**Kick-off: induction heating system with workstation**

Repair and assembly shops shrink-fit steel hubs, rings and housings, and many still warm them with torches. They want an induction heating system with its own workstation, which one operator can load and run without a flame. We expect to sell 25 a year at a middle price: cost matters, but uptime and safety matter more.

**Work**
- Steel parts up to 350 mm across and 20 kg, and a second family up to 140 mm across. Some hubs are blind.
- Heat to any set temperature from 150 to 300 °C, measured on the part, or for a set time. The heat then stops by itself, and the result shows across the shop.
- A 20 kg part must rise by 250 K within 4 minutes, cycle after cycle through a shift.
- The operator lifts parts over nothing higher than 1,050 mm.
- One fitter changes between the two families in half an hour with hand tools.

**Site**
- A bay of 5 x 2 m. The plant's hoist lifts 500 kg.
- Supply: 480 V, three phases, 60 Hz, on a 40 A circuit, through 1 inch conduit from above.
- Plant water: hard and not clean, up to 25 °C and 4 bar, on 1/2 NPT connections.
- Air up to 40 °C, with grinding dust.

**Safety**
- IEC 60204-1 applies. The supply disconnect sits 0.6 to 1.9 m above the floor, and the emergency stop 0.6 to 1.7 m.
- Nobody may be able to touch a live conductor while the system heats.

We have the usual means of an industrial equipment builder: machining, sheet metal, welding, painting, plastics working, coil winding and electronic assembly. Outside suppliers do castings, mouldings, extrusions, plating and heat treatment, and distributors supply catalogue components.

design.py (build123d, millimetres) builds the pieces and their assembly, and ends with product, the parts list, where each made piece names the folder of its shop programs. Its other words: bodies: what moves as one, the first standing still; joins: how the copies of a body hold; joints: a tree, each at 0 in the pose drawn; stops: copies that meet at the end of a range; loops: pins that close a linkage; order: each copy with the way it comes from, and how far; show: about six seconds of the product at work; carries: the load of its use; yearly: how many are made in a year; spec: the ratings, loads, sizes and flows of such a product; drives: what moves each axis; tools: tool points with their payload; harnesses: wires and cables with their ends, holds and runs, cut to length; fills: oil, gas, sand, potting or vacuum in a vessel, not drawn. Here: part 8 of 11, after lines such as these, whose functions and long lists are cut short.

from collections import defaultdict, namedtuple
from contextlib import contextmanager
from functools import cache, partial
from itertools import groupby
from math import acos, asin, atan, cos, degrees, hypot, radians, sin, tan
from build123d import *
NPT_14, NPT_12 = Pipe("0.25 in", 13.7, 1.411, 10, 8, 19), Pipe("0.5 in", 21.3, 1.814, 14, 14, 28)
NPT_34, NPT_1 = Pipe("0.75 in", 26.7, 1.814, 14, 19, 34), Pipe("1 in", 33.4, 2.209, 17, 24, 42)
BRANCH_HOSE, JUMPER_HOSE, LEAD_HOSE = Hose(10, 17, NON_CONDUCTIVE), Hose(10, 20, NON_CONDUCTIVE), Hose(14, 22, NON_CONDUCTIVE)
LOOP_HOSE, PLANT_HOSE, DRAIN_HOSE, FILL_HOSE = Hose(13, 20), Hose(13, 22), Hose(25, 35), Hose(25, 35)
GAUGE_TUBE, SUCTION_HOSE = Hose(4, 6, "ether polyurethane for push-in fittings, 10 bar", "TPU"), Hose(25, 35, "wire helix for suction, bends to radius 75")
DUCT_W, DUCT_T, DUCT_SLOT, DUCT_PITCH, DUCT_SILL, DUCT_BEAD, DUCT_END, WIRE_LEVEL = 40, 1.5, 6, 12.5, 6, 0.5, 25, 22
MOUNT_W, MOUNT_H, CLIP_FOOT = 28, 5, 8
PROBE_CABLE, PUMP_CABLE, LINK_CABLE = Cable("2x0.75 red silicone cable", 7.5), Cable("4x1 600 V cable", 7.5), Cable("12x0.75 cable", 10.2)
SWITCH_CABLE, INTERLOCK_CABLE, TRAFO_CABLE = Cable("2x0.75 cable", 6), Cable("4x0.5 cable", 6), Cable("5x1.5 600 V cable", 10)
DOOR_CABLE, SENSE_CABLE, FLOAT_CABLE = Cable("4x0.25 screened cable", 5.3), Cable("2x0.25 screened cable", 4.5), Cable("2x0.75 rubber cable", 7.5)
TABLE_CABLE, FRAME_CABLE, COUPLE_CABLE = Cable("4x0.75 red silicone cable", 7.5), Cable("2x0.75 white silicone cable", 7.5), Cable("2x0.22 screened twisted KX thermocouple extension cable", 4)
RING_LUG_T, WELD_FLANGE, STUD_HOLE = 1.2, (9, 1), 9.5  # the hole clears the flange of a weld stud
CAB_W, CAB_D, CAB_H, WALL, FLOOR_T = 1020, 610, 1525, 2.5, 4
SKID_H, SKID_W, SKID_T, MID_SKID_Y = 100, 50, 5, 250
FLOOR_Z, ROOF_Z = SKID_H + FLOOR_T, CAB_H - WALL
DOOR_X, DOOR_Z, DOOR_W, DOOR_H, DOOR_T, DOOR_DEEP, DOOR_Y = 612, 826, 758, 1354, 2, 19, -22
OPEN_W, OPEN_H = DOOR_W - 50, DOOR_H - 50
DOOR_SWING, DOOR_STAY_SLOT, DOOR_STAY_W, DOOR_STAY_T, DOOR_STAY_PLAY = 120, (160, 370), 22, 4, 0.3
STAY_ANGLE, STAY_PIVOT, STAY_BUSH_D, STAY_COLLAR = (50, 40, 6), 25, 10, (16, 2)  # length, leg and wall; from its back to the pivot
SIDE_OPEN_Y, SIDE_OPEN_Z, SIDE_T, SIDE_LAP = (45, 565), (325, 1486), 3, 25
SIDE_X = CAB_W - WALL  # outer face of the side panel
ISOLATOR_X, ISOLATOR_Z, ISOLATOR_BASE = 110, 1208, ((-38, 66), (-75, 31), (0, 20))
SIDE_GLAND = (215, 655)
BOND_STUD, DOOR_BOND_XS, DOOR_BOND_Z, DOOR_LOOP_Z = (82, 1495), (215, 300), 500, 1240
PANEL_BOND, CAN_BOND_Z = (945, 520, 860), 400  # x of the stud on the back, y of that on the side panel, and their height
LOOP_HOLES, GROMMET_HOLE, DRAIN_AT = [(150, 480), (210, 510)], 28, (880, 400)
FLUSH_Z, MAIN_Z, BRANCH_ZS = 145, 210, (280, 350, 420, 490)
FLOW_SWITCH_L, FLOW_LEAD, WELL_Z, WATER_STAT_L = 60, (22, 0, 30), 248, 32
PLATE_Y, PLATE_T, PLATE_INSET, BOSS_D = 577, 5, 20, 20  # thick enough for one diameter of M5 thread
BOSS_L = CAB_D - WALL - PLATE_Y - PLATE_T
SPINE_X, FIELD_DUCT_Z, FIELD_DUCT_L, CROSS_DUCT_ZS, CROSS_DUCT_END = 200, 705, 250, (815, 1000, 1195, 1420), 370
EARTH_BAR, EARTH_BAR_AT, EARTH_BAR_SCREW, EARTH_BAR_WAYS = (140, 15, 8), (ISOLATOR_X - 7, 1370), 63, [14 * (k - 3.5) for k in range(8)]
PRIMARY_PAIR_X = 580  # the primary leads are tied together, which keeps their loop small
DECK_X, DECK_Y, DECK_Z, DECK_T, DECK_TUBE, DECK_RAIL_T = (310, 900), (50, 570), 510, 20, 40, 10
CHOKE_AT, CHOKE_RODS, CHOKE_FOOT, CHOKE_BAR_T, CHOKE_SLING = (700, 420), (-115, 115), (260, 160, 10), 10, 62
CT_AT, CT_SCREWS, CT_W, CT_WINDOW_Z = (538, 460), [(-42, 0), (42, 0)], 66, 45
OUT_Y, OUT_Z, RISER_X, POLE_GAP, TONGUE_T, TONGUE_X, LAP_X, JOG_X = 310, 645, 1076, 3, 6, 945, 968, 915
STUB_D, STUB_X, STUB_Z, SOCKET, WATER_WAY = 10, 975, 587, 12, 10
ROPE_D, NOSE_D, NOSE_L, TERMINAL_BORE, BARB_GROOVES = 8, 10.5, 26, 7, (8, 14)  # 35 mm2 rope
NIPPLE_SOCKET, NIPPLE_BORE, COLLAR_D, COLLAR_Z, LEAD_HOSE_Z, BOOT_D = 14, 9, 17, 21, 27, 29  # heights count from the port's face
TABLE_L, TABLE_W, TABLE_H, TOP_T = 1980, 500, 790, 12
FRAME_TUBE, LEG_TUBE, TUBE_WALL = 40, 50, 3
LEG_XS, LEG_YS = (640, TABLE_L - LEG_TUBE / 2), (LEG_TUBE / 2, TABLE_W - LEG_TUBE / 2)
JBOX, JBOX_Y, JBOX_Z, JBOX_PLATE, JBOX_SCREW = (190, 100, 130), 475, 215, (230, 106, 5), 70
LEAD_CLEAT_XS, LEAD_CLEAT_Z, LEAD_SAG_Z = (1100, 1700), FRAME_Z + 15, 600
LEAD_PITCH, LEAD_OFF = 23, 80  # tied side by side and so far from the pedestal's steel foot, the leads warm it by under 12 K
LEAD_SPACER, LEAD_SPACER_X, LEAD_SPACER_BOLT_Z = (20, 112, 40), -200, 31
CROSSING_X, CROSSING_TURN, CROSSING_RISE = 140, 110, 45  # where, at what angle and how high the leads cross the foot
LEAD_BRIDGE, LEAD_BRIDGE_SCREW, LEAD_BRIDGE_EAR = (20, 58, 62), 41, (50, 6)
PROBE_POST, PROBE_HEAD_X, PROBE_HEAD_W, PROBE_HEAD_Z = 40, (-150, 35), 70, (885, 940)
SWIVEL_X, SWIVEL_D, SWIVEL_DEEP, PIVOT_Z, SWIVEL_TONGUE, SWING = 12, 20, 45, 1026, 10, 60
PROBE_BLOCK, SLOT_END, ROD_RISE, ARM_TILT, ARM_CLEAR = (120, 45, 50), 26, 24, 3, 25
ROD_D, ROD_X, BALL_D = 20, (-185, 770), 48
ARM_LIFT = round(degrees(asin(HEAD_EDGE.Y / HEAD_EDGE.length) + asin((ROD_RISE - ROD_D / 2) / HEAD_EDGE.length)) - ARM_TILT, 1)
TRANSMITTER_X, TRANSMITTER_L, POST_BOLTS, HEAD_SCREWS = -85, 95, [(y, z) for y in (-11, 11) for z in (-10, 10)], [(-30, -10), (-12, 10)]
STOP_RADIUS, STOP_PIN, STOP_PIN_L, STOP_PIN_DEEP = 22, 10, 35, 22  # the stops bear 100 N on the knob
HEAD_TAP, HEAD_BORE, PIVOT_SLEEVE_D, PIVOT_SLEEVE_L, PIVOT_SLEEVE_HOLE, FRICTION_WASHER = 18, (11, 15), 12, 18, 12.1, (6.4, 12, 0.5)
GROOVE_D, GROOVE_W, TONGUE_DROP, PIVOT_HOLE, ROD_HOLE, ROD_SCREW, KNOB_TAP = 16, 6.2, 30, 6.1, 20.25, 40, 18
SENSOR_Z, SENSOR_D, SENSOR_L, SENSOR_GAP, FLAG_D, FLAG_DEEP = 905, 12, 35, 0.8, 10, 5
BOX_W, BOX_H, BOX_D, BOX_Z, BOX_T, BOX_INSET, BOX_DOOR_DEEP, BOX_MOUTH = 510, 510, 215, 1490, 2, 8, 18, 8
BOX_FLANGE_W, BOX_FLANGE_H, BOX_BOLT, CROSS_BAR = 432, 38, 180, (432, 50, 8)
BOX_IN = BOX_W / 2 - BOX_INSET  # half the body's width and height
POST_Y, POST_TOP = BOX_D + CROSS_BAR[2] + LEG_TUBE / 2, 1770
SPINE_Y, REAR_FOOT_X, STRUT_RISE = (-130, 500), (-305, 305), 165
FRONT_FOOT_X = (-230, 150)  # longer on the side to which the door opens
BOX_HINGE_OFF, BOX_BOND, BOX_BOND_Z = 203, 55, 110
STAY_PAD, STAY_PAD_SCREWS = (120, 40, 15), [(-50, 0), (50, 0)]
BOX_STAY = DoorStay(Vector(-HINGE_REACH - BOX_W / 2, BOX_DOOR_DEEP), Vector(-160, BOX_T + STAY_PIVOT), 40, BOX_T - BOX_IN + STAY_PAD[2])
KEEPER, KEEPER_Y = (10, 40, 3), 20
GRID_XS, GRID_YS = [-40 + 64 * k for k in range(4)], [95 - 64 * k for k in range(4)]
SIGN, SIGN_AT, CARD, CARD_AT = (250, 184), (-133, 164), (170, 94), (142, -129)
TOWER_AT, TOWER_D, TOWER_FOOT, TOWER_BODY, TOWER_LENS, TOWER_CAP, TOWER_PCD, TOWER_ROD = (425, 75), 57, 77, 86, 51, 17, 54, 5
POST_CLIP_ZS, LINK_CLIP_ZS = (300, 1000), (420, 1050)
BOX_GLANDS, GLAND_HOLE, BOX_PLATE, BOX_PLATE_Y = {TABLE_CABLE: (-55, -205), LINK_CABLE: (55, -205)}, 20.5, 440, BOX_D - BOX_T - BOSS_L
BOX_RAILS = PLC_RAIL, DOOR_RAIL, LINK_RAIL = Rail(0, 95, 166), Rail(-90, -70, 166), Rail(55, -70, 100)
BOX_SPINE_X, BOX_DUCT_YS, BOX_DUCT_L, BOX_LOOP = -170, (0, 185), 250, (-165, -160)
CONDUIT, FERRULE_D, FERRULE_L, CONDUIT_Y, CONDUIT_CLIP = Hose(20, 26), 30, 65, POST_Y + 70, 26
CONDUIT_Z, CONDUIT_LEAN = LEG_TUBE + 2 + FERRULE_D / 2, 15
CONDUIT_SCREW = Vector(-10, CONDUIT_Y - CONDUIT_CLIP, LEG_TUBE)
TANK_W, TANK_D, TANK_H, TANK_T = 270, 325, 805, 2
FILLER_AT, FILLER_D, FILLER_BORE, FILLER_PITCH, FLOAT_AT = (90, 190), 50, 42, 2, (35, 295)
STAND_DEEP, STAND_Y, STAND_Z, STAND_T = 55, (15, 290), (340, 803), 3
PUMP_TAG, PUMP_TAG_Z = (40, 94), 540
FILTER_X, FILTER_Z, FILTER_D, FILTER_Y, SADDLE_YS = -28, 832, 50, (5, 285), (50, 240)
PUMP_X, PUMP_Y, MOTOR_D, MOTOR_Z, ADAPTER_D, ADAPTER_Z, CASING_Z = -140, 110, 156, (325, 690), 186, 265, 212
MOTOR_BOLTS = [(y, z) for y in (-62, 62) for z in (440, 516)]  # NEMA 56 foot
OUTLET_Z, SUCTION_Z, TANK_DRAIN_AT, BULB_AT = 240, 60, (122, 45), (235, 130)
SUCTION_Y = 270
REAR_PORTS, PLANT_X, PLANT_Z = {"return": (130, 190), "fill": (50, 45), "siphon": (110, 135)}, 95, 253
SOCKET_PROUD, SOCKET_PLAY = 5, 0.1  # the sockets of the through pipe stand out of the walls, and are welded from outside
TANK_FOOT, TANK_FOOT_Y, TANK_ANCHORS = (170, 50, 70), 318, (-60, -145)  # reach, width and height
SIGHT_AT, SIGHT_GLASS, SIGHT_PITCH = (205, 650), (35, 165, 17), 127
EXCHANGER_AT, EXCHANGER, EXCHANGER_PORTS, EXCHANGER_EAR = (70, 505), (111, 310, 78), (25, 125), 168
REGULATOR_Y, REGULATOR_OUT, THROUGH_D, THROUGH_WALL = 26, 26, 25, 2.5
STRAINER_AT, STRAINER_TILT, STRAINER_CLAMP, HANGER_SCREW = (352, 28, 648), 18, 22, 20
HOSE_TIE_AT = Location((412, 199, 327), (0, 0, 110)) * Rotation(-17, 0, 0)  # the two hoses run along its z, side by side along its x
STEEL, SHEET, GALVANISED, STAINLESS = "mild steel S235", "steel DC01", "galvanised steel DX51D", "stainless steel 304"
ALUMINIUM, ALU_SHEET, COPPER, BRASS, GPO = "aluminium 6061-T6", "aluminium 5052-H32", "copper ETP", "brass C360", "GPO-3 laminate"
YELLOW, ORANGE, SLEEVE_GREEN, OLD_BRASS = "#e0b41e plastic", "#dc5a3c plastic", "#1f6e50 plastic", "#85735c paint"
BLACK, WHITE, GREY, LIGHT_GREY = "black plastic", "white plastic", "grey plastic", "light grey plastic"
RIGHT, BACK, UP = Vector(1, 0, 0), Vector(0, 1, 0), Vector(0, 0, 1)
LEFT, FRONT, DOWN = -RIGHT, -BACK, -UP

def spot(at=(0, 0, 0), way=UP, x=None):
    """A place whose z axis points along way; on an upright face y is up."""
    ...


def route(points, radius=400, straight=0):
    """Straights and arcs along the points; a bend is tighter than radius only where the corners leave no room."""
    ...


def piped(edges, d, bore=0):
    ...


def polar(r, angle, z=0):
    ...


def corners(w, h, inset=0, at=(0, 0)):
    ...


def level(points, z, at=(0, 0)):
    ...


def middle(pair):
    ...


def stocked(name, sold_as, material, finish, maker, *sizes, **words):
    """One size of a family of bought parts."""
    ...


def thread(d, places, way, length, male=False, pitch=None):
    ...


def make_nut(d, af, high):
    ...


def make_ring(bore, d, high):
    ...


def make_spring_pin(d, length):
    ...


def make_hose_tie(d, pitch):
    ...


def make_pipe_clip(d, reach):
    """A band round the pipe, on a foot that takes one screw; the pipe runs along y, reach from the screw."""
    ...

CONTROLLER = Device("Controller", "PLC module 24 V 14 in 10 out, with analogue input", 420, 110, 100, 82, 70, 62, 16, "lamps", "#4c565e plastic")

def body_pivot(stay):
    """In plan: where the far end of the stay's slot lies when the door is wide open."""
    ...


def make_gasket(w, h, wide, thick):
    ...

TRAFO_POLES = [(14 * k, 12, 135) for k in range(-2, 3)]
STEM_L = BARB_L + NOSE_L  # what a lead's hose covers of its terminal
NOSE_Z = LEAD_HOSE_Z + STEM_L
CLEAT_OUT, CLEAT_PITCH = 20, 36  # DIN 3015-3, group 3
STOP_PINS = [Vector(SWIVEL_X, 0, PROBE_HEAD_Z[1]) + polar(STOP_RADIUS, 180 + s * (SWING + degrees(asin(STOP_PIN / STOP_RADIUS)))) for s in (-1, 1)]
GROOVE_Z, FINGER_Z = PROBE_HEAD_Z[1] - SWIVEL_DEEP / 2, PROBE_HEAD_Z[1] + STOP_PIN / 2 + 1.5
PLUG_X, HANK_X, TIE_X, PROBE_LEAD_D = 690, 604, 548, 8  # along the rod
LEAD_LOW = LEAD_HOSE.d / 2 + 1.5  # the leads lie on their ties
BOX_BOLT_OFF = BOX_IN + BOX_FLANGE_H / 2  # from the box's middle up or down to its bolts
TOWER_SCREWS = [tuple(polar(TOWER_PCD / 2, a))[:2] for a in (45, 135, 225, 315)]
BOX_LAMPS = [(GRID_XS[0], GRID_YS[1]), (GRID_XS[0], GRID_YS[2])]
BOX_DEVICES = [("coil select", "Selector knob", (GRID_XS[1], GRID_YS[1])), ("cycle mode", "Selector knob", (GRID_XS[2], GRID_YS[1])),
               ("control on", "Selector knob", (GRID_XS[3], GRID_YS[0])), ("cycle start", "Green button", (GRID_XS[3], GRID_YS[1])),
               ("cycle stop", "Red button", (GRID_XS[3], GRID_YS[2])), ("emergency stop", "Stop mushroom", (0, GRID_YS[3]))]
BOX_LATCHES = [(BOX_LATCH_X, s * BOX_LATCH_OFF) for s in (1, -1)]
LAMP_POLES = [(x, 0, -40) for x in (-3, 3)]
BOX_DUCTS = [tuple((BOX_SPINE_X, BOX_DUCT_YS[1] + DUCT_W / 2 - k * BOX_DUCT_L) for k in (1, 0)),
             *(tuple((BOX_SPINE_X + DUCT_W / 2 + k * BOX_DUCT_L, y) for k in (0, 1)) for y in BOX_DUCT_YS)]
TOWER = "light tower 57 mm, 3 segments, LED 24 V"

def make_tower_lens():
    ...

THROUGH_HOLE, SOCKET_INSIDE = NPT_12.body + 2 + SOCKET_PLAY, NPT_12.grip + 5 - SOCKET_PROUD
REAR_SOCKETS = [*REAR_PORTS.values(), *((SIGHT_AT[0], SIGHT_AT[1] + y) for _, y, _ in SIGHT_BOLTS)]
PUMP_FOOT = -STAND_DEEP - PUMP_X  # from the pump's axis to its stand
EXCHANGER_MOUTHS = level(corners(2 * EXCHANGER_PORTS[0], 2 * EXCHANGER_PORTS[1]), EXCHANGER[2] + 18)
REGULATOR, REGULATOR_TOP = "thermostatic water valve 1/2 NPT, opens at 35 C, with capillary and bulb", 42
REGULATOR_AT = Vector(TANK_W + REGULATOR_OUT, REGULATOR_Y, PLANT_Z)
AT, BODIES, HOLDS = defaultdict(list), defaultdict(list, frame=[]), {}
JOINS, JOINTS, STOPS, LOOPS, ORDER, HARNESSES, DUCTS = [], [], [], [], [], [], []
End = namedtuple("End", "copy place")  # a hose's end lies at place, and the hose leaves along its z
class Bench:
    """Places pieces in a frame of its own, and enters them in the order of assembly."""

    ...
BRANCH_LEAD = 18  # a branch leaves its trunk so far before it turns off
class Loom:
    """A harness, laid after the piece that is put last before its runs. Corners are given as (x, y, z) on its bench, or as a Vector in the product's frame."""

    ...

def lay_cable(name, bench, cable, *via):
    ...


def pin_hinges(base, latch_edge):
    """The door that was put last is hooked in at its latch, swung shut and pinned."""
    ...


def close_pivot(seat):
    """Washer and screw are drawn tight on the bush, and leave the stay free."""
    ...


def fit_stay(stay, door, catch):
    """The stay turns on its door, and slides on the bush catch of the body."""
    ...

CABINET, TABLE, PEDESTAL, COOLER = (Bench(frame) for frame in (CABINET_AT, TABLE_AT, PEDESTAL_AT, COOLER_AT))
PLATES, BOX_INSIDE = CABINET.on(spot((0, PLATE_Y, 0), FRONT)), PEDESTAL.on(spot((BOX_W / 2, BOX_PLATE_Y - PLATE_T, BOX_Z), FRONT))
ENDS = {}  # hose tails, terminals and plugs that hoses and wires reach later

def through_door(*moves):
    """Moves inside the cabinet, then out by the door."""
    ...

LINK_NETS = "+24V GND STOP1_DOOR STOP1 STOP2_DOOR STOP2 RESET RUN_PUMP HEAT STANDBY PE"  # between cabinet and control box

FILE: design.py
def fit_probe_arm():
    t = TABLE.on((0, TABLE_W / 2, 0))
    head = t.fit("Probe head")
    t.screws("ISO4762", 6, 55, level(HEAD_SCREWS, PROBE_HEAD_Z[1] - HEAD_BORE[1]), UP)
    t.fit_all("Probe transmitter", [(TRANSMITTER_X, 0, PROBE_HEAD_Z[0])], DOWN)
    stop_pin = stocked("Stop pin", f"slotted spring pin ISO 8752 {STOP_PIN} x {STOP_PIN_L}", "spring steel", "blackened steel", make_spring_pin, STOP_PIN, STOP_PIN_L)
    stops = t.fit_all(stop_pin, [p + DOWN * STOP_PIN_DEEP for p in STOP_PINS], UP, press=head)
    swivel = t.joint("probe swing", "hinge", (SWIVEL_X, 0, GROOVE_Z), UP, [-SWING, SWING], after={"probe lift": ARM_CLEAR})
    swing = JOINTS[-1]
    shaft = swivel.fit("Swivel shaft", (SWIVEL_X, 0, PIVOT_Z))
    finger, = swivel.fit_all(stop_pin, [(SWIVEL_X + 9, 0, FINGER_Z)], LEFT, press=shaft)
    swing["holds_by"] = [*t.screws("ISO4026", 6, 16, [(SWIVEL_X + GROOVE_D / 2 + 16, 0, GROOVE_Z)], RIGHT, brass=True), shaft]
    sensor = t.on(spot((SWIVEL_X, SWIVEL_D / 2 + SENSOR_GAP, SENSOR_Z), BACK))
    ENDS["arm sensor"] = sensor.poles(sensor.fit("Arm sensor"), "lead", [(0, 0, SENSOR_L)], UP, "+24V ARM")
    t.panel_nuts(SENSOR_D, 1, [(SWIVEL_X, PROBE_HEAD_W / 2, SENSOR_Z)], BACK)
    STOPS.extend({"joint": "probe swing", "at": s * SWING, "between": [finger, pin]} for s, pin in zip((-1, 1), stops))

    arm = swivel.joint("probe lift", "hinge", (SWIVEL_X, 0, PIVOT_Z), FRONT, [-ARM_TILT, ARM_LIFT]).on(Location((SWIVEL_X, 0, PIVOT_Z), (0, -ARM_TILT, 0)))
    arm_block, cheek = arm.fit("Arm block"), PROBE_BLOCK[1] / 2
    washer = stocked("Friction washer", "DIN137 M6", "spring steel", "blackened steel", make_ring, *FRICTION_WASHER)
    washers = [arm.fit(washer, spot((0, s * (SWIVEL_TONGUE / 2 + 0.05), 0), BACK * s), [RIGHT * 17, DOWN * 30]) for s in (-1, 1)]
    pressed = FRONT * (SWIVEL_TONGUE / 2 + 0.05 + FRICTION_WASHER[2])
    arm.fit_all("Pivot sleeve", [pressed], FRONT)
    arm.screws("ISO4762", 6, 55, [pressed + FRONT * PIVOT_SLEEVE_L], FRONT)
    arm.fit_all("Lock nut M6", arm.washers(6, [(0, cheek, 0)], BACK), BACK)
    JOINTS[-1]["holds_by"] = [washers[0], shaft]
    along = arm.on((0, 0, ROD_RISE))
    rod = along.fit("Probe rod", spot(way=RIGHT), RIGHT * 300)
    STOPS.extend([{"joint": "probe lift", "at": -ARM_TILT, "between": [arm_block, shaft]}, {"joint": "probe lift", "at": ARM_LIFT, "between": [rod, head]}])
    along.screws("ISO4026", 6, 16, [(x, ROD_D / 2 + 16, 0) for x in (-ROD_SCREW, ROD_SCREW)], BACK, brass=True)
    along.fit_all("Ball knob", [(ROD_X[1], 0, 0)], RIGHT)
    lead = along.fit("Probe lead", way="wound")
    along.fit("Probe plug", way=FRONT)
    along.tie(ROD_D + PROBE_LEAD_D, spot((TIE_X, 0, -PROBE_LEAD_D / 2), RIGHT, (0, -1, 1)), [rod, lead], tail=290)

    # the KX cable is glued along the back of the rod, and loops to the transmitter, which holds the cold junction and earths the screen
    plug, behind = along.poles("Probe plug-1", "lead", [(PLUG_X, -ROD_D / 2, 18)], BACK, "K_PLUS K_MINUS"), polar(ROD_D / 2 + COUPLE_CABLE.d / 2, -15)
    dabs = [along.hold((x, behind.X, behind.Y), LEFT, by="glue", on=rod) for x in range(595, 200, -115)]
    tie, (foot,) = along.hold((130, behind.X, behind.Y), LEFT, tie=rod), t.tie_mounts(COUPLE_CABLE.d, [(-20, PROBE_HEAD_W / 2, PROBE_HEAD_Z[1] - 16)], BACK, DOWN, head)
    end = t.poles("Probe transmitter-1", "screw", [(TRANSMITTER_X, 33, PROBE_HEAD_Z[0] - 10)], BACK, "K_PLUS K_MINUS")
    lay_cable("Thermocouple lead", t, COUPLE_CABLE, plug, plug.ahead(40), dabs[0].ahead(-30), *dabs, tie, 285, tie.ahead(35), (40, 60, 1020), foot.ahead(-50), foot, foot.ahead(50), end.ahead(40), end)

    lid = Bench(AT["Junction box"][0]).on((0, 0, JBOX[2]))
    lid.fit("Junction lid")
    lid.screws("ISO7045", 4, 10, level(corners(*JBOX[:2], 8), 2), UP)

def build_pedestal():
    p, half = PEDESTAL.on((BOX_W / 2, 0, 0)), LEG_TUBE / 2
    spine = p.fit("Pedestal spine", (0, 0, half))
    for name, y, ends in (("Rear foot", SPINE_Y[1] + half, REAR_FOOT_X), ("Front foot", SPINE_Y[0] - half, FRONT_FOOT_X)):
        foot = p.fit(name, spot((ends[0], y, half), RIGHT), weld=spine)
        for x, way in zip(ends, (LEFT, RIGHT)):
            p.fit_all("Tube cap", [(x, y, half)], way, weld=foot)
    post = p.fit("Pedestal post", (0, POST_Y, LEG_TUBE), weld=spine)
    p.fit("Tube cap", (0, POST_Y, POST_TOP), weld=post)
    for s in (-1, 1):
        p.fit("Pedestal strut", Location((0, POST_Y + s * half, LEG_TUBE), (0, 0, 90 - 90 * s)), weld=[spine, post])
    for s in (-1, 1):
        p.fit("Cross bar", spot((0, BOX_D, BOX_Z + s * BOX_BOLT_OFF), FRONT, RIGHT * s), FRONT, weld=post)

    b = p.on((0, 0, BOX_Z))
    hinges = [BOX_STAY.hinge + UP * (s * BOX_HINGE_OFF) for s in (-1, 1)]
    inside = BOX_INSIDE
    with b.group("control box", FRONT):
        shell = b.fit("Box shell")
        inside.fit_all("Plate boss", level(corners(BOX_PLATE, BOX_PLATE, PLATE_INSET), BOX_PLATE_Y - PLATE_T + BOX_T - BOX_D), UP, weld=shell)
        b.fit("Box top", (0, 0, BOX_IN), weld=shell)
        b.fit("Box bottom", spot((0, 0, -BOX_IN), DOWN, LEFT), DOWN, weld=shell)
        b.fit_all("Latch keeper", [(BOX_IN - BOX_T, KEEPER_Y, z) for _, z in BOX_LATCHES], FRONT, weld=shell)
        for at in hinges:
            b.fit("Box hinge base", at, LEFT, weld=shell)
        with b.reached_by([FRONT * BOX_D]):
            bond = b.on(spot((BOX_T - BOX_IN, BOX_BOND, BOX_BOND_Z), RIGHT)).earth_stud(shell)
    b.screws("ISO4762", 8, 16, b.washers(8, [(x, BOX_D - BOX_T, z) for x, z in corners(2 * BOX_BOLT, 2 * BOX_BOLT_OFF)], FRONT), FRONT)
    inside.fit("Box plate")
    inside.screws("ISO4762", 8, 16, level(corners(BOX_PLATE, BOX_PLATE, PLATE_INSET), 0), UP)
    controller, = inside.switchgear(PLC_RAIL, CONTROLLER)
    left, ENDS["box field"] = inside.strip(DOOR_RAIL, door="+24V COIL MODE ENABLE START HALT RESET STOP1_DOOR STOP1 STOP2_DOOR STOP2 LAMP_1 LAMP_2 GND", probe="+24V PROBE ARM PE", earth="PE")
    right, link = inside.strip(LINK_RAIL, link=LINK_NETS)
    ENDS["box field"].update(link)
    lids = inside.ducts(BOX_DUCTS)
    HOLDS["box plate"], = inside.tie_mounts(9, [(*BOX_LOOP, 0)], UP, LEFT, "Box plate-1")
    tower = PEDESTAL.on((*TOWER_AT, BOX_Z + BOX_IN))
    tower.fit("Tower foot")
    tower.fit("Tower body", (0, 0, TOWER_FOOT), None)
    for tier, (name, colour) in enumerate((("green", "#0c9470"), ("amber", "#e0821c"), ("red", "#c41c30"))):
        tower.fit(stocked(f"Tower {name} lens", TOWER, "PC", f"{colour} plastic", make_tower_lens, grams=TOWER_LENS), (0, 0, TOWER_FOOT + TOWER_BODY + tier * TOWER_LENS), None)
    tower.screws("ISO7045", 4, 10, level(TOWER_SCREWS, -BOX_T), DOWN)
    wire_box(controller, left + right)
    for put_lid in lids:
        put_lid()
    for cable, (x, z) in BOX_GLANDS.items():
        HOLDS["box", cable] = b.gland(cable, (x, BOX_D, z), BACK, BOX_T, [FRONT * BOX_D])
    HOLDS["post", TABLE_CABLE] = [p.cable_clip(TABLE_CABLE, (-half, POST_Y, z), LEFT, BACK) for z in POST_CLIP_ZS]
    HOLDS["post", LINK_CABLE] = p.tie_mounts(LINK_CABLE.d, [(0, POST_Y + half, z) for z in LINK_CLIP_ZS], BACK, UP, "Pedestal post-1")

    d = b.joint("box door", "hinge", BOX_STAY.hinge, DOWN, [0, DOOR_SWING], after={"upper box latch": 90, "lower box latch": 90, "conduit": CONDUIT_LEAN})
    face, pad = d.on(spot(way=FRONT)), b.on(body_pivot(BOX_STAY) + UP * BOX_STAY.seat)
    with d.group("box door", [LEFT * 5.5, FRONT * 200]):
        door = face.fit("Box door")
        for at in hinges:
            d.fit("Hinge leaf", at, LEFT, weld=door)
        d.fit("Stay angle", BOX_STAY.on_door + (0, -STAY_PIVOT, BOX_STAY.seat - STAY_ANGLE[2]), BACK, weld=door)
        door_bond = d.on(spot((BOX_BOND - BOX_IN, BOX_T, BOX_BOND_Z), BACK)).earth_stud(door)
        face.fit(stocked("Box gasket", "self-adhesive foam strip 12 x 8", "foam", BLACK, make_gasket, 2 * BOX_IN - BOX_T, 2 * BOX_IN - BOX_T, 12, 8), (0, 0, -BOX_T), DOWN, glue=door)
        for device in BOX_DEVICES:
            face.device(*device, BOX_T)
        face.fit_all("Pilot lamp", level(BOX_LAMPS, 0), UP)
        face.panel_nuts(16, 1, level(BOX_LAMPS, -BOX_T), DOWN)
        for at in level(BOX_LAMPS, 0, (0, 24)):
            face.blank_plate("Lamp tag", (20, 11), "#77786c plastic", at, UP, door)
        face.blank_plate("Danger sign", SIGN, "#ece8f0 plastic", (*SIGN_AT, 0), UP, door)
        face.blank_plate("Name card", CARD, "#f0e8e4 plastic", (*CARD_AT, 0), UP, door)
        for name, at in zip(("upper", "lower"), level(BOX_LATCHES, 0)):
            housing = face.fit("Quarter-turn housing", at)
            stud = face.joint(f"{name} box latch", "hinge", at, DOWN, [0, 90])
            JOINTS[-1]["holds_by"] = [housing, stud.fit("Quarter-turn stud", at, None)]
            face.panel_nuts(12, 1, [Vector(at) + DOWN * BOX_T], DOWN)
            stud.fit("Quarter-turn cam", at, DOWN)
        HOLDS["box door"], = face.tie_mounts(9, [(*BOX_LOOP, -BOX_T)], DOWN, RIGHT, door)
        pad.fit("Stay pad", DOWN * STAY_PAD[2], BACK)
        fit_stay(BOX_STAY, d, pad.fit("Stay bush"))
        close_pivot(pad)
    pin_hinges("Box hinge base", b.point((BOX_IN - BOX_T - KEEPER[0], KEEPER_Y + KEEPER[2], 0)))
    pad.screws("ISO7045", 5, 12, level(STAY_PAD_SCREWS, -STAY_PAD[2] - BOX_T), DOWN)
    wire_box_door(face)
    Loom("Box door bond", b).run(bond, 220, bond.ahead(70), (20 - BOX_IN, 35, BOX_BOND_Z - 110), door_bond.ahead(70), door_bond).chain(PE="2.5 mm2 flex green-yellow")

    clip = p.fit(stocked("Conduit clip", "conduit clip 30 mm, one hole", "steel", "zinc steel", make_pipe_clip, FERRULE_D, CONDUIT_CLIP), spot(CONDUIT_SCREW, UP, BACK), [UP * 13, LEFT * 100])
    loose = p.joint("conduit", "hinge", (CONDUIT_SCREW.X, CONDUIT_Y, CONDUIT_Z), BACK, [0, CONDUIT_LEAN], flexes="Conduit-1", holds_by="hand")
    loose.fit("Conduit", way="threaded", clamp=clip)
    with p.reached_by([LEFT * 100]):
        p.screws("ISO4017", 5, 8, [CONDUIT_SCREW + UP * 2], UP)


def wire_box(plc, terminals):
    loom, tower, (low, high) = Loom("Box wiring", BOX_INSIDE), PEDESTAL.poles("Tower foot-1", "lead", [(*TOWER_AT, BOX_Z + BOX_IN)], DOWN, "RED AMBER GREEN GND"), BOX_DUCT_YS
    inputs = [plc(1, "+24V GND PE"), plc(1, "COIL MODE ENABLE START", 6), plc(1, "HALT STANDBY PROBE ARM", 11), [tower, tower.ahead(BOX_IN - high), (TOWER_AT[0] - BOX_W / 2, high, WIRE_LEVEL)]]
    upper = [*loom.comb((0, high, WIRE_LEVEL), LEFT, inputs), *((BOX_SPINE_X, y, WIRE_LEVEL) for y in (high, low))]
    *others, last = terminals
    trunk = loom.comb((0, low, WIRE_LEVEL), RIGHT, [upper, plc(-1, "+24V RUN_PUMP HEAT"), plc(-1, "LAMP_1 LAMP_2 RED AMBER GREEN", 7), *others])
    loom.run(*trunk, last.ahead(BOX_Z + low - last.at.Z) + RIGHT * 8, last.ahead(12), last, bend=BRANCH_LEAD / 2, dressed=True).chain(earths=others)


def wire_box_door(face):
    loom, start, plate, door = Loom("Box door wiring", face), ENDS["box field"]["door"], HOLDS["box plate"], HOLDS["box door"]
    loom.run(start, start.ahead(start.at.Z - plate.at.Z), plate, bend=10, dressed=True)
    loom.run(plate, 320, plate.ahead(50), (-220, -200, -90), door.ahead(-45), door, cover="spiral")
    row, deep = middle(GRID_YS[1:3]), -85
    devices = [ENDS[name](nets) for name, nets in (("coil select", "+24V COIL"), ("cycle mode", "+24V MODE"), ("control on", "+24V ENABLE"), ("cycle start", "+24V START"),
                                                   ("cycle stop", "ENABLE RESET +24V HALT"), ("emergency stop", "STOP1_DOOR STOP1 STOP2_DOOR STOP2"))]
    lamps = [face.on((*at, 0)).poles(f"Pilot lamp-{k}", "solder", LAMP_POLES, DOWN, f"LAMP_{k} GND") for k, at in enumerate(BOX_LAMPS, 1)]
    trunk = loom.comb((0, row, deep), LEFT, devices + lamps)
    loom.run(*trunk, (-120, row, deep), door.ahead(45), door, dressed=True, cover="ties").chain(**dict.fromkeys(start.nets, "0.5 mm2 flex blue"))


def build_cooler():
    k, socket_l = COOLER, NPT_12.grip + 5
    floor = k.fit("Tank floor")
    shell = k.fit("Tank shell", weld=floor)
    with k.group("through pipe", [LEFT * 20, BACK * TANK_D]):  # welded and pressure tested on the bench
        pipe = k.fit("Through pipe", (0, 0, PLANT_Z))
        k.fit_all("Tank socket", [(TANK_W - SOCKET_INSIDE, REGULATOR_Y, PLANT_Z)], RIGHT, weld=[pipe, shell])
        plant_socket = k.fit_all("Tank socket", [(PLANT_X, TANK_D - SOCKET_INSIDE, PLANT_Z)], BACK, weld=pipe)
    with k.group("tank back", BACK * 80):
        back = k.fit("Tank back", weld=[floor, shell, *plant_socket])
        k.fit_all("Suction socket", [(TANK_T, SUCTION_Y, SUCTION_Z)], RIGHT, weld=back)
    stand = k.fit("Pump stand", way=LEFT, weld=[shell, back])
    with k.group("tank top", UP):
        top = k.fit("Tank top", (0, 0, TANK_H - TANK_T), weld=[shell, back, stand])
        k.fit("Filler neck", (*FILLER_AT, TANK_H), weld=top)
        k.fit("Tank socket", (*FLOAT_AT, TANK_H - TANK_T - socket_l), DOWN, weld=top)
    k.fit_all("Tank socket", [(TANK_W, *TANK_DRAIN_AT), (TANK_W, *BULB_AT)], RIGHT, weld=shell)
    k.fit_all("Tank socket", [(x, TANK_D, z) for x, z in REAR_SOCKETS], BACK, weld=back)
    k.fit("Tank foot", (0, TANK_FOOT_Y, 0), LEFT, weld=[floor, back])
    k.fit("Hose guard", spot((0, STAND_Y[0], 0), FRONT), LEFT, weld=shell)
    k.studs(8, 16, [(-STAND_DEEP, PUMP_Y + y, z) for y, z in MOTOR_BOLTS], LEFT, stand, STAINLESS)
    exchanger, ears = k.on(spot((EXCHANGER_AT[0], TANK_D, EXCHANGER_AT[1]), BACK)), [(0, s * EXCHANGER_EAR) for s in (-1, 1)]
    exchanger.studs(8, 16, level(ears, 0), UP, back, STAINLESS)
    inlet = k.on(spot(STRAINER_AT, (0, cos(radians(STRAINER_TILT)), -sin(radians(STRAINER_TILT)))))
    hanger = inlet.fit("Strainer hanger", (0, 0, STRAINER_CLAMP), LEFT, weld=shell)

    k.fit("Filler cap", (*FILLER_AT, TANK_H))
    k.blank_plate("Pump tag", PUMP_TAG, "#c8a828 plastic", (-PUMP_TAG[0] / 2 - 5, STAND_Y[0], PUMP_TAG_Z), FRONT, stand)
    k.fit("Float switch", (*FLOAT_AT, TANK_H))
    k.fit_all("Sight glass", [(SIGHT_AT[0], TANK_D + socket_l, SIGHT_AT[1])], BACK)
    k.fit("Water filter", (FILTER_X, 0, FILTER_Z))
    with k.reached_by([LEFT * 300]):
        k.screws("ISO4017", 5, 8, [(FILTER_X, y, TANK_H - TANK_T) for y in SADDLE_YS], DOWN)
    exchanger.fit("Plate exchanger")
    exchanger.nuts(8, level(ears, 3), UP, brass=True)
    pump = k.on((PUMP_X, PUMP_Y, 0))
    pump.fit("Pump motor", way=LEFT)
    pump.fit("Pump casing", way=None)
    pump.joint("pump", "hinge", (0, 0, middle(MOTOR_Z)), UP).fit("Pump rotor", way=None)
    with pump.reached_by([UP * 270, LEFT * 120]):
        pump.nuts(8, pump.washers(8, [(PUMP_FOOT - 4, y, z) for y, z in MOTOR_BOLTS], LEFT * 13), LEFT * 13, brass=True)

    # loop water: tank, pump, strainer, exchanger, cabinet, tank
    rear = {name: k.on(spot((x, TANK_D + socket_l, z), BACK)) for name, (x, z) in REAR_PORTS.items()}
    plant_out, plant_in, loop_in, loop_out = (exchanger.on(p) for p in EXCHANGER_MOUTHS)
    suction = k.on(spot((0, SUCTION_Y, SUCTION_Z), LEFT)).straight("Extension", NPT_34, 40).ball_valve("tank outlet valve", NPT_34, 90, stands_open=True).elbow(NPT_34, 0)
    k.hose("Suction hose", SUCTION_HOSE, BLACK, suction.tail(NPT_34, SUCTION_HOSE), [62, 92], pump.on(spot((0, 0, CASING_Z - 10), DOWN)).tail(NPT_34, SUCTION_HOSE))
    strained = pump.on(spot((0, MOTOR_D / 2 + 20, OUTLET_Z), BACK)).straight("Strainer", NPT_12, 95, turn=-90)  # its 0.5 screen guards the orifices
    k.hose("Pump hose", LOOP_HOSE, BLACK, strained.tail(NPT_12, LOOP_HOSE), [95, 130], loop_in.tail(NPT_12, LOOP_HOSE, -20))
    k.on(spot((TANK_W + socket_l, *TANK_DRAIN_AT), RIGHT)).straight("Extension", NPT_12, 55).ball_valve("tank drain valve", NPT_12, -25)
    ENDS["cooler out"] = loop_out.tail(NPT_12, LOOP_HOSE, -30)
    ENDS["cooler in"] = rear["return"].ball_valve("tank return valve", NPT_12, 90, stands_open=True).tail(NPT_12, LOOP_HOSE, -15)

    # the hoses for filling and drawing off are stowed behind the plant water's strainer, with their valves shut
    tails = {name: rear[name].elbow(NPT_12, 180, "stainless").ball_valve(f"{name} valve", NPT_12, -30).tail(NPT_12, FILL_HOSE) for name in ("siphon", "fill")}
    tie, half = k.on(HOSE_TIE_AT), FILL_HOSE.d / 2
    fill, siphon = ([Plane(k.frame).to_local_coords(tie.point((s * half, 0, z))) for z in (-below, -15, 15, above)] for s, below, above in ((-1, 157, 181), (1, 35, 46)))
    hoses = [k.hose("Fill hose", FILL_HOSE, YELLOW, tails["fill"], [120, *fill, (298, 153, 601), (310, 141, 790)]),
             k.hose("Siphon hose", FILL_HOSE, "#cc9420 plastic", tails["siphon"], [64, (407, 320, 82), (430, 273, 196), *siphon, (298, 170, 471), (291, 115, 599), (297, 105, 791)])]
    tie.fit(stocked("Hose tie", "cable tie 9 wide, on two hoses of 35 mm", "PA6", "#7a6850 plastic", make_hose_tie, FILL_HOSE.d, FILL_HOSE.d), way="tied", tie=hoses)

    # plant water: strainer, filter, exchanger, temperature valve, check valve
    plant_out, plant_in = (each.straight("Extension", NPT_12, 55) for each in (plant_out, plant_in))  # on these the elbows turn clear of their neighbours
    strainer = inlet.straight("Extension", NPT_12, 55)
    JOINS.append([*ORDER[-1]["put"], hanger, "clamp"])
    inlet.screws("ISO7045", 5, 12, [(-HANGER_SCREW, 6, STRAINER_CLAMP)], BACK)
    strainer.straight("Strainer", NPT_12, 95, turn=90)
    coupling = inlet.on(spot((0, 0, 0), DOWN))
    coupling.fit(stocked("Coupling", "pipe coupling 0.5 in NPT", "brass", OLD_BRASS, make_nut, NPT_12.d, NPT_12.body, 30, threads=thread(NPT_12.d, [(0, 0, 0)], UP, 30, pitch=NPT_12.pitch)))
    k.hose("Plant inlet hose", PLANT_HOSE, YELLOW, coupling.on((0, 0, 30)).tail(NPT_12, PLANT_HOSE, -80), [90, (250, -80, 830), 110],
           k.on(spot((FILTER_X, FILTER_Y[0], FILTER_Z), FRONT)).tail(NPT_12, PLANT_HOSE))
    k.hose("Filter hose", PLANT_HOSE, YELLOW, k.on(spot((FILTER_X, FILTER_Y[1], FILTER_Z), BACK)).tail(NPT_12, PLANT_HOSE), [40, (-30, 432, 865), (-25, 470, 740), 70], plant_in.tail(NPT_12, PLANT_HOSE, 70))
    start, end = plant_out.tail(NPT_12, PLANT_HOSE, -90), k.on(spot((PLANT_X, TANK_D + SOCKET_PROUD, PLANT_Z), BACK)).tail(NPT_12, PLANT_HOSE)
    k.hose("Plant outlet hose", PLANT_HOSE, YELLOW, start, [start.place.position.Z - PLANT_Z], end)
    valve = k.on(REGULATOR_AT)
    valve.fit("Temperature valve", way=RIGHT)
    outlet = valve.on((0, 0, REGULATOR_TOP)).straight("Union", NPT_12, 50, "stainless").elbow(NPT_12, 90, "stainless")
    ENDS["plant out"] = outlet.straight("Union", NPT_12, 50, "stainless").straight("Check valve", NPT_12, 75).elbow(NPT_12, 40, "stainless").point((0, 0, -20))
    ENDS["plant in"] = strainer.point((0, 0, 75))


def alongside(points, off):
    """The corners of a level line that runs so far to the left of the points."""
    sides = [UP.cross(b - a).normalized() for a, b in zip(points, points[1:])]
    return [p + (a + b) * (off / (1 + a.dot(b))) for p, a, b in zip(points, sides[:1] + sides, sides + sides[-1:])]


def lay_lines():
    """The leads cross the pedestal's foot, and run on the floor behind it with the loop hoses."""
    def behind_foot(x, off, z):
        return PEDESTAL.point((BOX_W / 2 + x, SPINE_Y[1] + LEG_TUBE + off, z))
    low, beside, nuts = LEAD_LOW, TABLE_W + BOSS_L + CLEAT_OUT, []
    hoses = ["Front lead hose-1", "Rear lead hose-1"]
    TABLE.fit_all("Lead cleat", [(x, TABLE_W + BOSS_L, LEAD_CLEAT_Z) for x in LEAD_CLEAT_XS], BACK, clamp=hoses)
    bridge = PEDESTAL.on(Location((BOX_W / 2 + CROSSING_X, SPINE_Y[1] + LEG_TUBE / 2, LEG_TUBE), (0, 0, CROSSING_TURN)))
    bridge.fit("Lead bridge")
    bridge.screws("ISO4762", 6, 12, [(0, LEAD_BRIDGE_SCREW, LEAD_BRIDGE_EAR[1])], UP)
    over = [bridge.point((x, 0, CROSSING_RISE)) for x in (-85, (LEG_TUBE / 2 + LEAD_OFF) / sin(radians(CROSSING_TURN)))]
    pair = [Vector(1030, OUT_Y, low), Vector(-10, OUT_Y, low), Vector(-140, OUT_Y - 35, low), Vector(-295, OUT_Y - 35, low), *over,
            behind_foot(-50, LEAD_OFF, low), behind_foot(-500, LEAD_OFF, low), TABLE.point((LEG_XS[1], beside, low))]
    for s, name in ((-1, "Front"), (1, "Rear")):
        (under, *floor), z, sag = alongside(pair, -s * LEAD_PITCH / 2), LEAD_CLEAT_Z - s * CLEAT_PITCH / 2, LEAD_SAG_Z - s * CLEAT_PITCH / 2
        seats = ENDS["output", s], ENDS["coil", -s]
        start, end = (End(f"Lead terminal-{len(AT['Lead terminal']) + k}", seat.frame * Pos(0, 0, LEAD_HOSE_Z)) for k, seat in enumerate(seats, 1))
        x = Plane(TABLE.frame).to_local_coords(floor[-1]).X
        via = [95, (1098 + 7 * s, under.Y, 200), under + RIGHT * (9 * s), *floor,
               *(TABLE.point(p) for p in ((x, beside, 560), (x, beside, z), (965 + 9 * s, beside, z), (860 + 9 * s, beside + 10, sag))), end.place.position.Z - sag]
        points = CABINET.way_between(start, via, end)
        rope = stocked(f"{name} lead rope", f"stranded copper rope 35 mm2, cut to length as {name.lower()} lead", "copper", "copper", make_lead_rope, tuple(tuple(q - points[0]) for q in points))
        # a lead is made up on the bench, its hose pushed back while the rope is soldered, and goes on whole by its nuts
        for seat, each in zip(seats, (start, end)):
            with seat.group(each.copy.lower(), UP):
                seat.fit("Lead terminal")
                nuts.append((seat, seat.fit("Flare nut", way=UP * NOSE_Z)))
        CABINET.fit(rope, points[0], "threaded", solder=[start.copy, end.copy])
        CABINET.hose(f"{name} lead hose", LEAD_HOSE, ORANGE, start, via, end)
    tie = stocked("Lead tie", "cable tie 9 wide, on two hoses of 22 mm", "PA6", BLACK, make_hose_tie, LEAD_HOSE.d, LEAD_PITCH)
    for place in (*(spot((x, OUT_Y, low), RIGHT, FRONT) for x in (680, 380, 80)), *(spot(pair[-1] + UP * z, UP, TABLE.way(LEFT)) for z in (250, 450))):
        CABINET.fit(tie, place, "tied", tie=hoses)
    foot = PEDESTAL.on((BOX_W / 2 + LEAD_SPACER_X, SPINE_Y[1] + LEG_TUBE, 0))
    foot.fit("Lead spacer")
    foot.screws("ISO4017", 6, 120, [(0, LEAD_SPACER[1], LEAD_SPACER_BOLT_Z)], BACK, brass=True)
    for seat, nut in nuts:
        seat.fit("Terminal boot", way="opened", press=nut)
    TABLE.screws("ISO4017", 8, 50, [(x, beside + CLEAT_OUT - 4, LEAD_CLEAT_Z) for x in LEAD_CLEAT_XS], BACK, brass=True)  # steel would get hot between the leads

    low = LOOP_HOSE.d / 2
    for k, (name, start, end, lead) in enumerate((("Supply hose", "cooler out", "supply", 240), ("Return hose", "cooler in", "return", 410))):
        (x, y), off = LOOP_HOLES[k], LEAD_SPACER[1] + 14 + 23 * k
        via = [lead, COOLER.point((-180 - 120 * k, 530 - 35 * k, low)), TABLE.point((1850 - 25 * k, 250 - 25 * k, low)), behind_foot(-650 - 25 * k, off, low), behind_foot(-420, off, low),
               behind_foot(420, off, low), (x - 120, y, low), (x, y, low), (x, y, SKID_H - 5), (x, y, FLOOR_Z + 5), (x, y, MAIN_Z - 30 * k), (x + 130 * (1 - k), 330, MAIN_Z + 25 - 45 * k), 200 - 50 * k]
        CABINET.hose(name, LOOP_HOSE, BLACK, ENDS[start], via, ENDS[end])


def make_lead_rope(points):
    """It follows the middle of its hose, from the floor of one terminal's socket to the other's."""
    edges, inset = route(points, straight=STEM_L), STEM_L - SOCKET
    first, last = edges[0], edges[-1]
    with BuildPart() as rope:
        piped([Edge.make_line(first @ 0 + (first % 0) * inset, first @ 1), *edges[1:-1], Edge.make_line(last @ 0, last @ 1 - (last % 1) * inset)], ROPE_D)
    return rope.part


def stick_tie_mounts():
    """Mounts and earth studs go in through the door."""
    def path(p, way):
        beside_deck, near_stay = not DECK_X[0] < p[0] < DECK_X[1], way == BACK and abs(p[0] - DOOR_X) < OPEN_W / 4
        lift = way * 250 + UP * 130 * beside_deck if way == FRONT else way * (400 if way == UP else 50 if near_stay else 10)
        x, y, z = Vector(p) + lift
        return through_door(lift, Vector(DOOR_X - x, min(0, CAB_D / 2 - y), DOOR_Z - z))

    shell, back, roof, rear, c = "Cabinet shell-1", "Cabinet back-1", "Cabinet roof-1", CAB_D - WALL, CABINET
    for name, d, points, way, along, on in (
            ("mains", 14, [(ISOLATOR_X, 420, ROOF_Z)], DOWN, BACK, roof),
            ("rectifier", 12, [(340, PLATE_Y, 760)], FRONT, RIGHT, "Line plate-1"),
            ("leakage", 3, [(355, PLATE_Y, 680)], FRONT, DOWN, "Line plate-1"),
            ("choke", 10, [(CHOKE_AT[0], rear, 470), (CT_AT[0], rear, 800)], FRONT, UP, back),
            ("primary", 8, [(CT_AT[0], rear, 640)], FRONT, UP, back),
            ("primary pair", 8, [(PRIMARY_PAIR_X, PLATE_Y, 935)], FRONT, UP, "Inverter plate-1"),
            ("logic", 9, [(500, PLATE_Y, CROSS_DUCT_ZS[-1])], FRONT, RIGHT, "Inverter plate-1"),
            ("fan", 3, [(WALL, 400, z) for z in range(1340, 500, -260)], RIGHT, DOWN, shell),
            ("fan foot", 3, [(WALL, 520, 435)], RIGHT, BACK, shell),
            ("water", SWITCH_CABLE.d, [(WALL, y, 715) for y in range(90, 500, 180)], RIGHT, BACK, shell),
            ("flow", SWITCH_CABLE.d, [(WALL, y, BRANCH_ZS[0]) for y in (340, 480)], RIGHT, BACK, shell),
            ("cans", SWITCH_CABLE.d, [(WALL, y, BRANCH_ZS[1]) for y in (340, 480)], RIGHT, BACK, shell),
            ("cool", SWITCH_CABLE.d, [(WALL, y, WELL_Z) for y in (340, 480)], RIGHT, BACK, shell),
            ("trafo", TRAFO_CABLE.d, [(385, rear, FLOOR_Z + TRAFO_POLES[0][2])], FRONT, LEFT, back),
            ("side panel", FRAME_CABLE.d, [(SIDE_X - SIDE_T, SIDE_GLAND[0], 535)], LEFT, DOWN, "Side panel-1"),
            ("side foot", FRAME_CABLE.d, [(SIDE_X - SIDE_T, y, 450) for y in range(290, 560, 250)], LEFT, BACK, "Side panel-1"),
            ("back", FRAME_CABLE.d, [(x, rear, 390) for x in range(945, 330, -193)], FRONT, LEFT, back),
            ("back riser", FRAME_CABLE.d, [(DECK_X[0] - MOUNT_W / 2 - 2, rear, 450)], FRONT, UP, back),
            ("door post", INTERLOCK_CABLE.d, [(990, WALL, z) for z in range(865, 200, -162)], BACK, DOWN, shell),
            ("door sill", INTERLOCK_CABLE.d, [(x, WALL, 135) for x in range(915, 350, -186)], BACK, LEFT, shell),
            ("floor", INTERLOCK_CABLE.d, [(285, y, FLOOR_Z) for y in range(90, 500, 180)], UP, BACK, "Cabinet floor-1"),
            ("door loop", DOOR_CABLE.d, [(225, WALL, DOOR_LOOP_Z)], BACK, UP, shell),
            ("strip slant", DOOR_CABLE.d, [(165, WALL, 1340)], BACK, (LEFT + UP).normalized(), shell),
            ("roof front", DOOR_CABLE.d, [(x, 60, ROOF_Z) for x in range(190, 720, 173)], DOWN, RIGHT, roof),
            ("roof right", DOOR_CABLE.d, [(ENDS["Logic board-1"]["J2"].at.X, y, ROOF_Z) for y in range(130, 500, 180)], DOWN, BACK, roof)):
        HOLDS[name] = c.tie_mounts(d, points, way, along, on, path)
    with c.reached_by(through_door(FRONT * 250, Vector(300, 0, -100))):
        ENDS["body bond"] = c.on(spot((BOND_STUD[0], rear, BOND_STUD[1]), FRONT)).earth_stud(back)
    with c.reached_by(through_door(UP * 50, RIGHT * 200)):
        ENDS["strip bond"] = c.on(spot((DOOR_BOND_XS[0], WALL, DOOR_BOND_Z), BACK)).earth_stud(shell)
    lug = ENDS["chill bond"]
    with c.reached_by(through_door()):
        stud = c.on(spot((lug.at.X, rear, 760), FRONT, LEFT)).earth_stud(back)
    Loom("Chill plate bond", c).run(lug, lug.ahead(160), stud.ahead(35), stud, dressed=True).chain(PE=BOND)
    x, y, z = PANEL_BOND
    with c.reached_by(through_door(FRONT * 150, LEFT * 100)):
        stud, panel = c.on(spot((x, rear, z), FRONT)).earth_stud(back), c.on(spot((SIDE_X - SIDE_T, y, z), LEFT))
        lug = panel.lugs(*panel.studs(6, 12, [(0, 0, 0)], UP, "Side panel-1", ALU_SHEET), 6, [(0, 0, WELD_FLANGE[1])], FRONT, "PE")
        panel.nuts(6, panel.washers(6, [(0, 0, WELD_FLANGE[1] + RING_LUG_T)], UP), UP)
    Loom("Side panel bond", c).run(lug, lug.ahead(50), stud.ahead(50), stud, bend=30, dressed=True).chain(PE=BOND)
    with c.reached_by(through_door()):
        for s, y, leg in zip((-1, 1), DECK_Y, ("Deck leg-3", "Deck leg-4")):
            ENDS["leg bond", s] = c.on(spot((DECK_X[1], y - s * DECK_TUBE / 2, CAN_BOND_Z), RIGHT, FRONT)).earth_stud(leg)


def earth_ways(out, *ways):
    return PLATES.on((*EARTH_BAR_AT, EARTH_BAR[2])).lugs("Earth bar-1", 5, [(EARTH_BAR_WAYS[k], 0, 0) for k in ways], out, "PE " * len(ways))
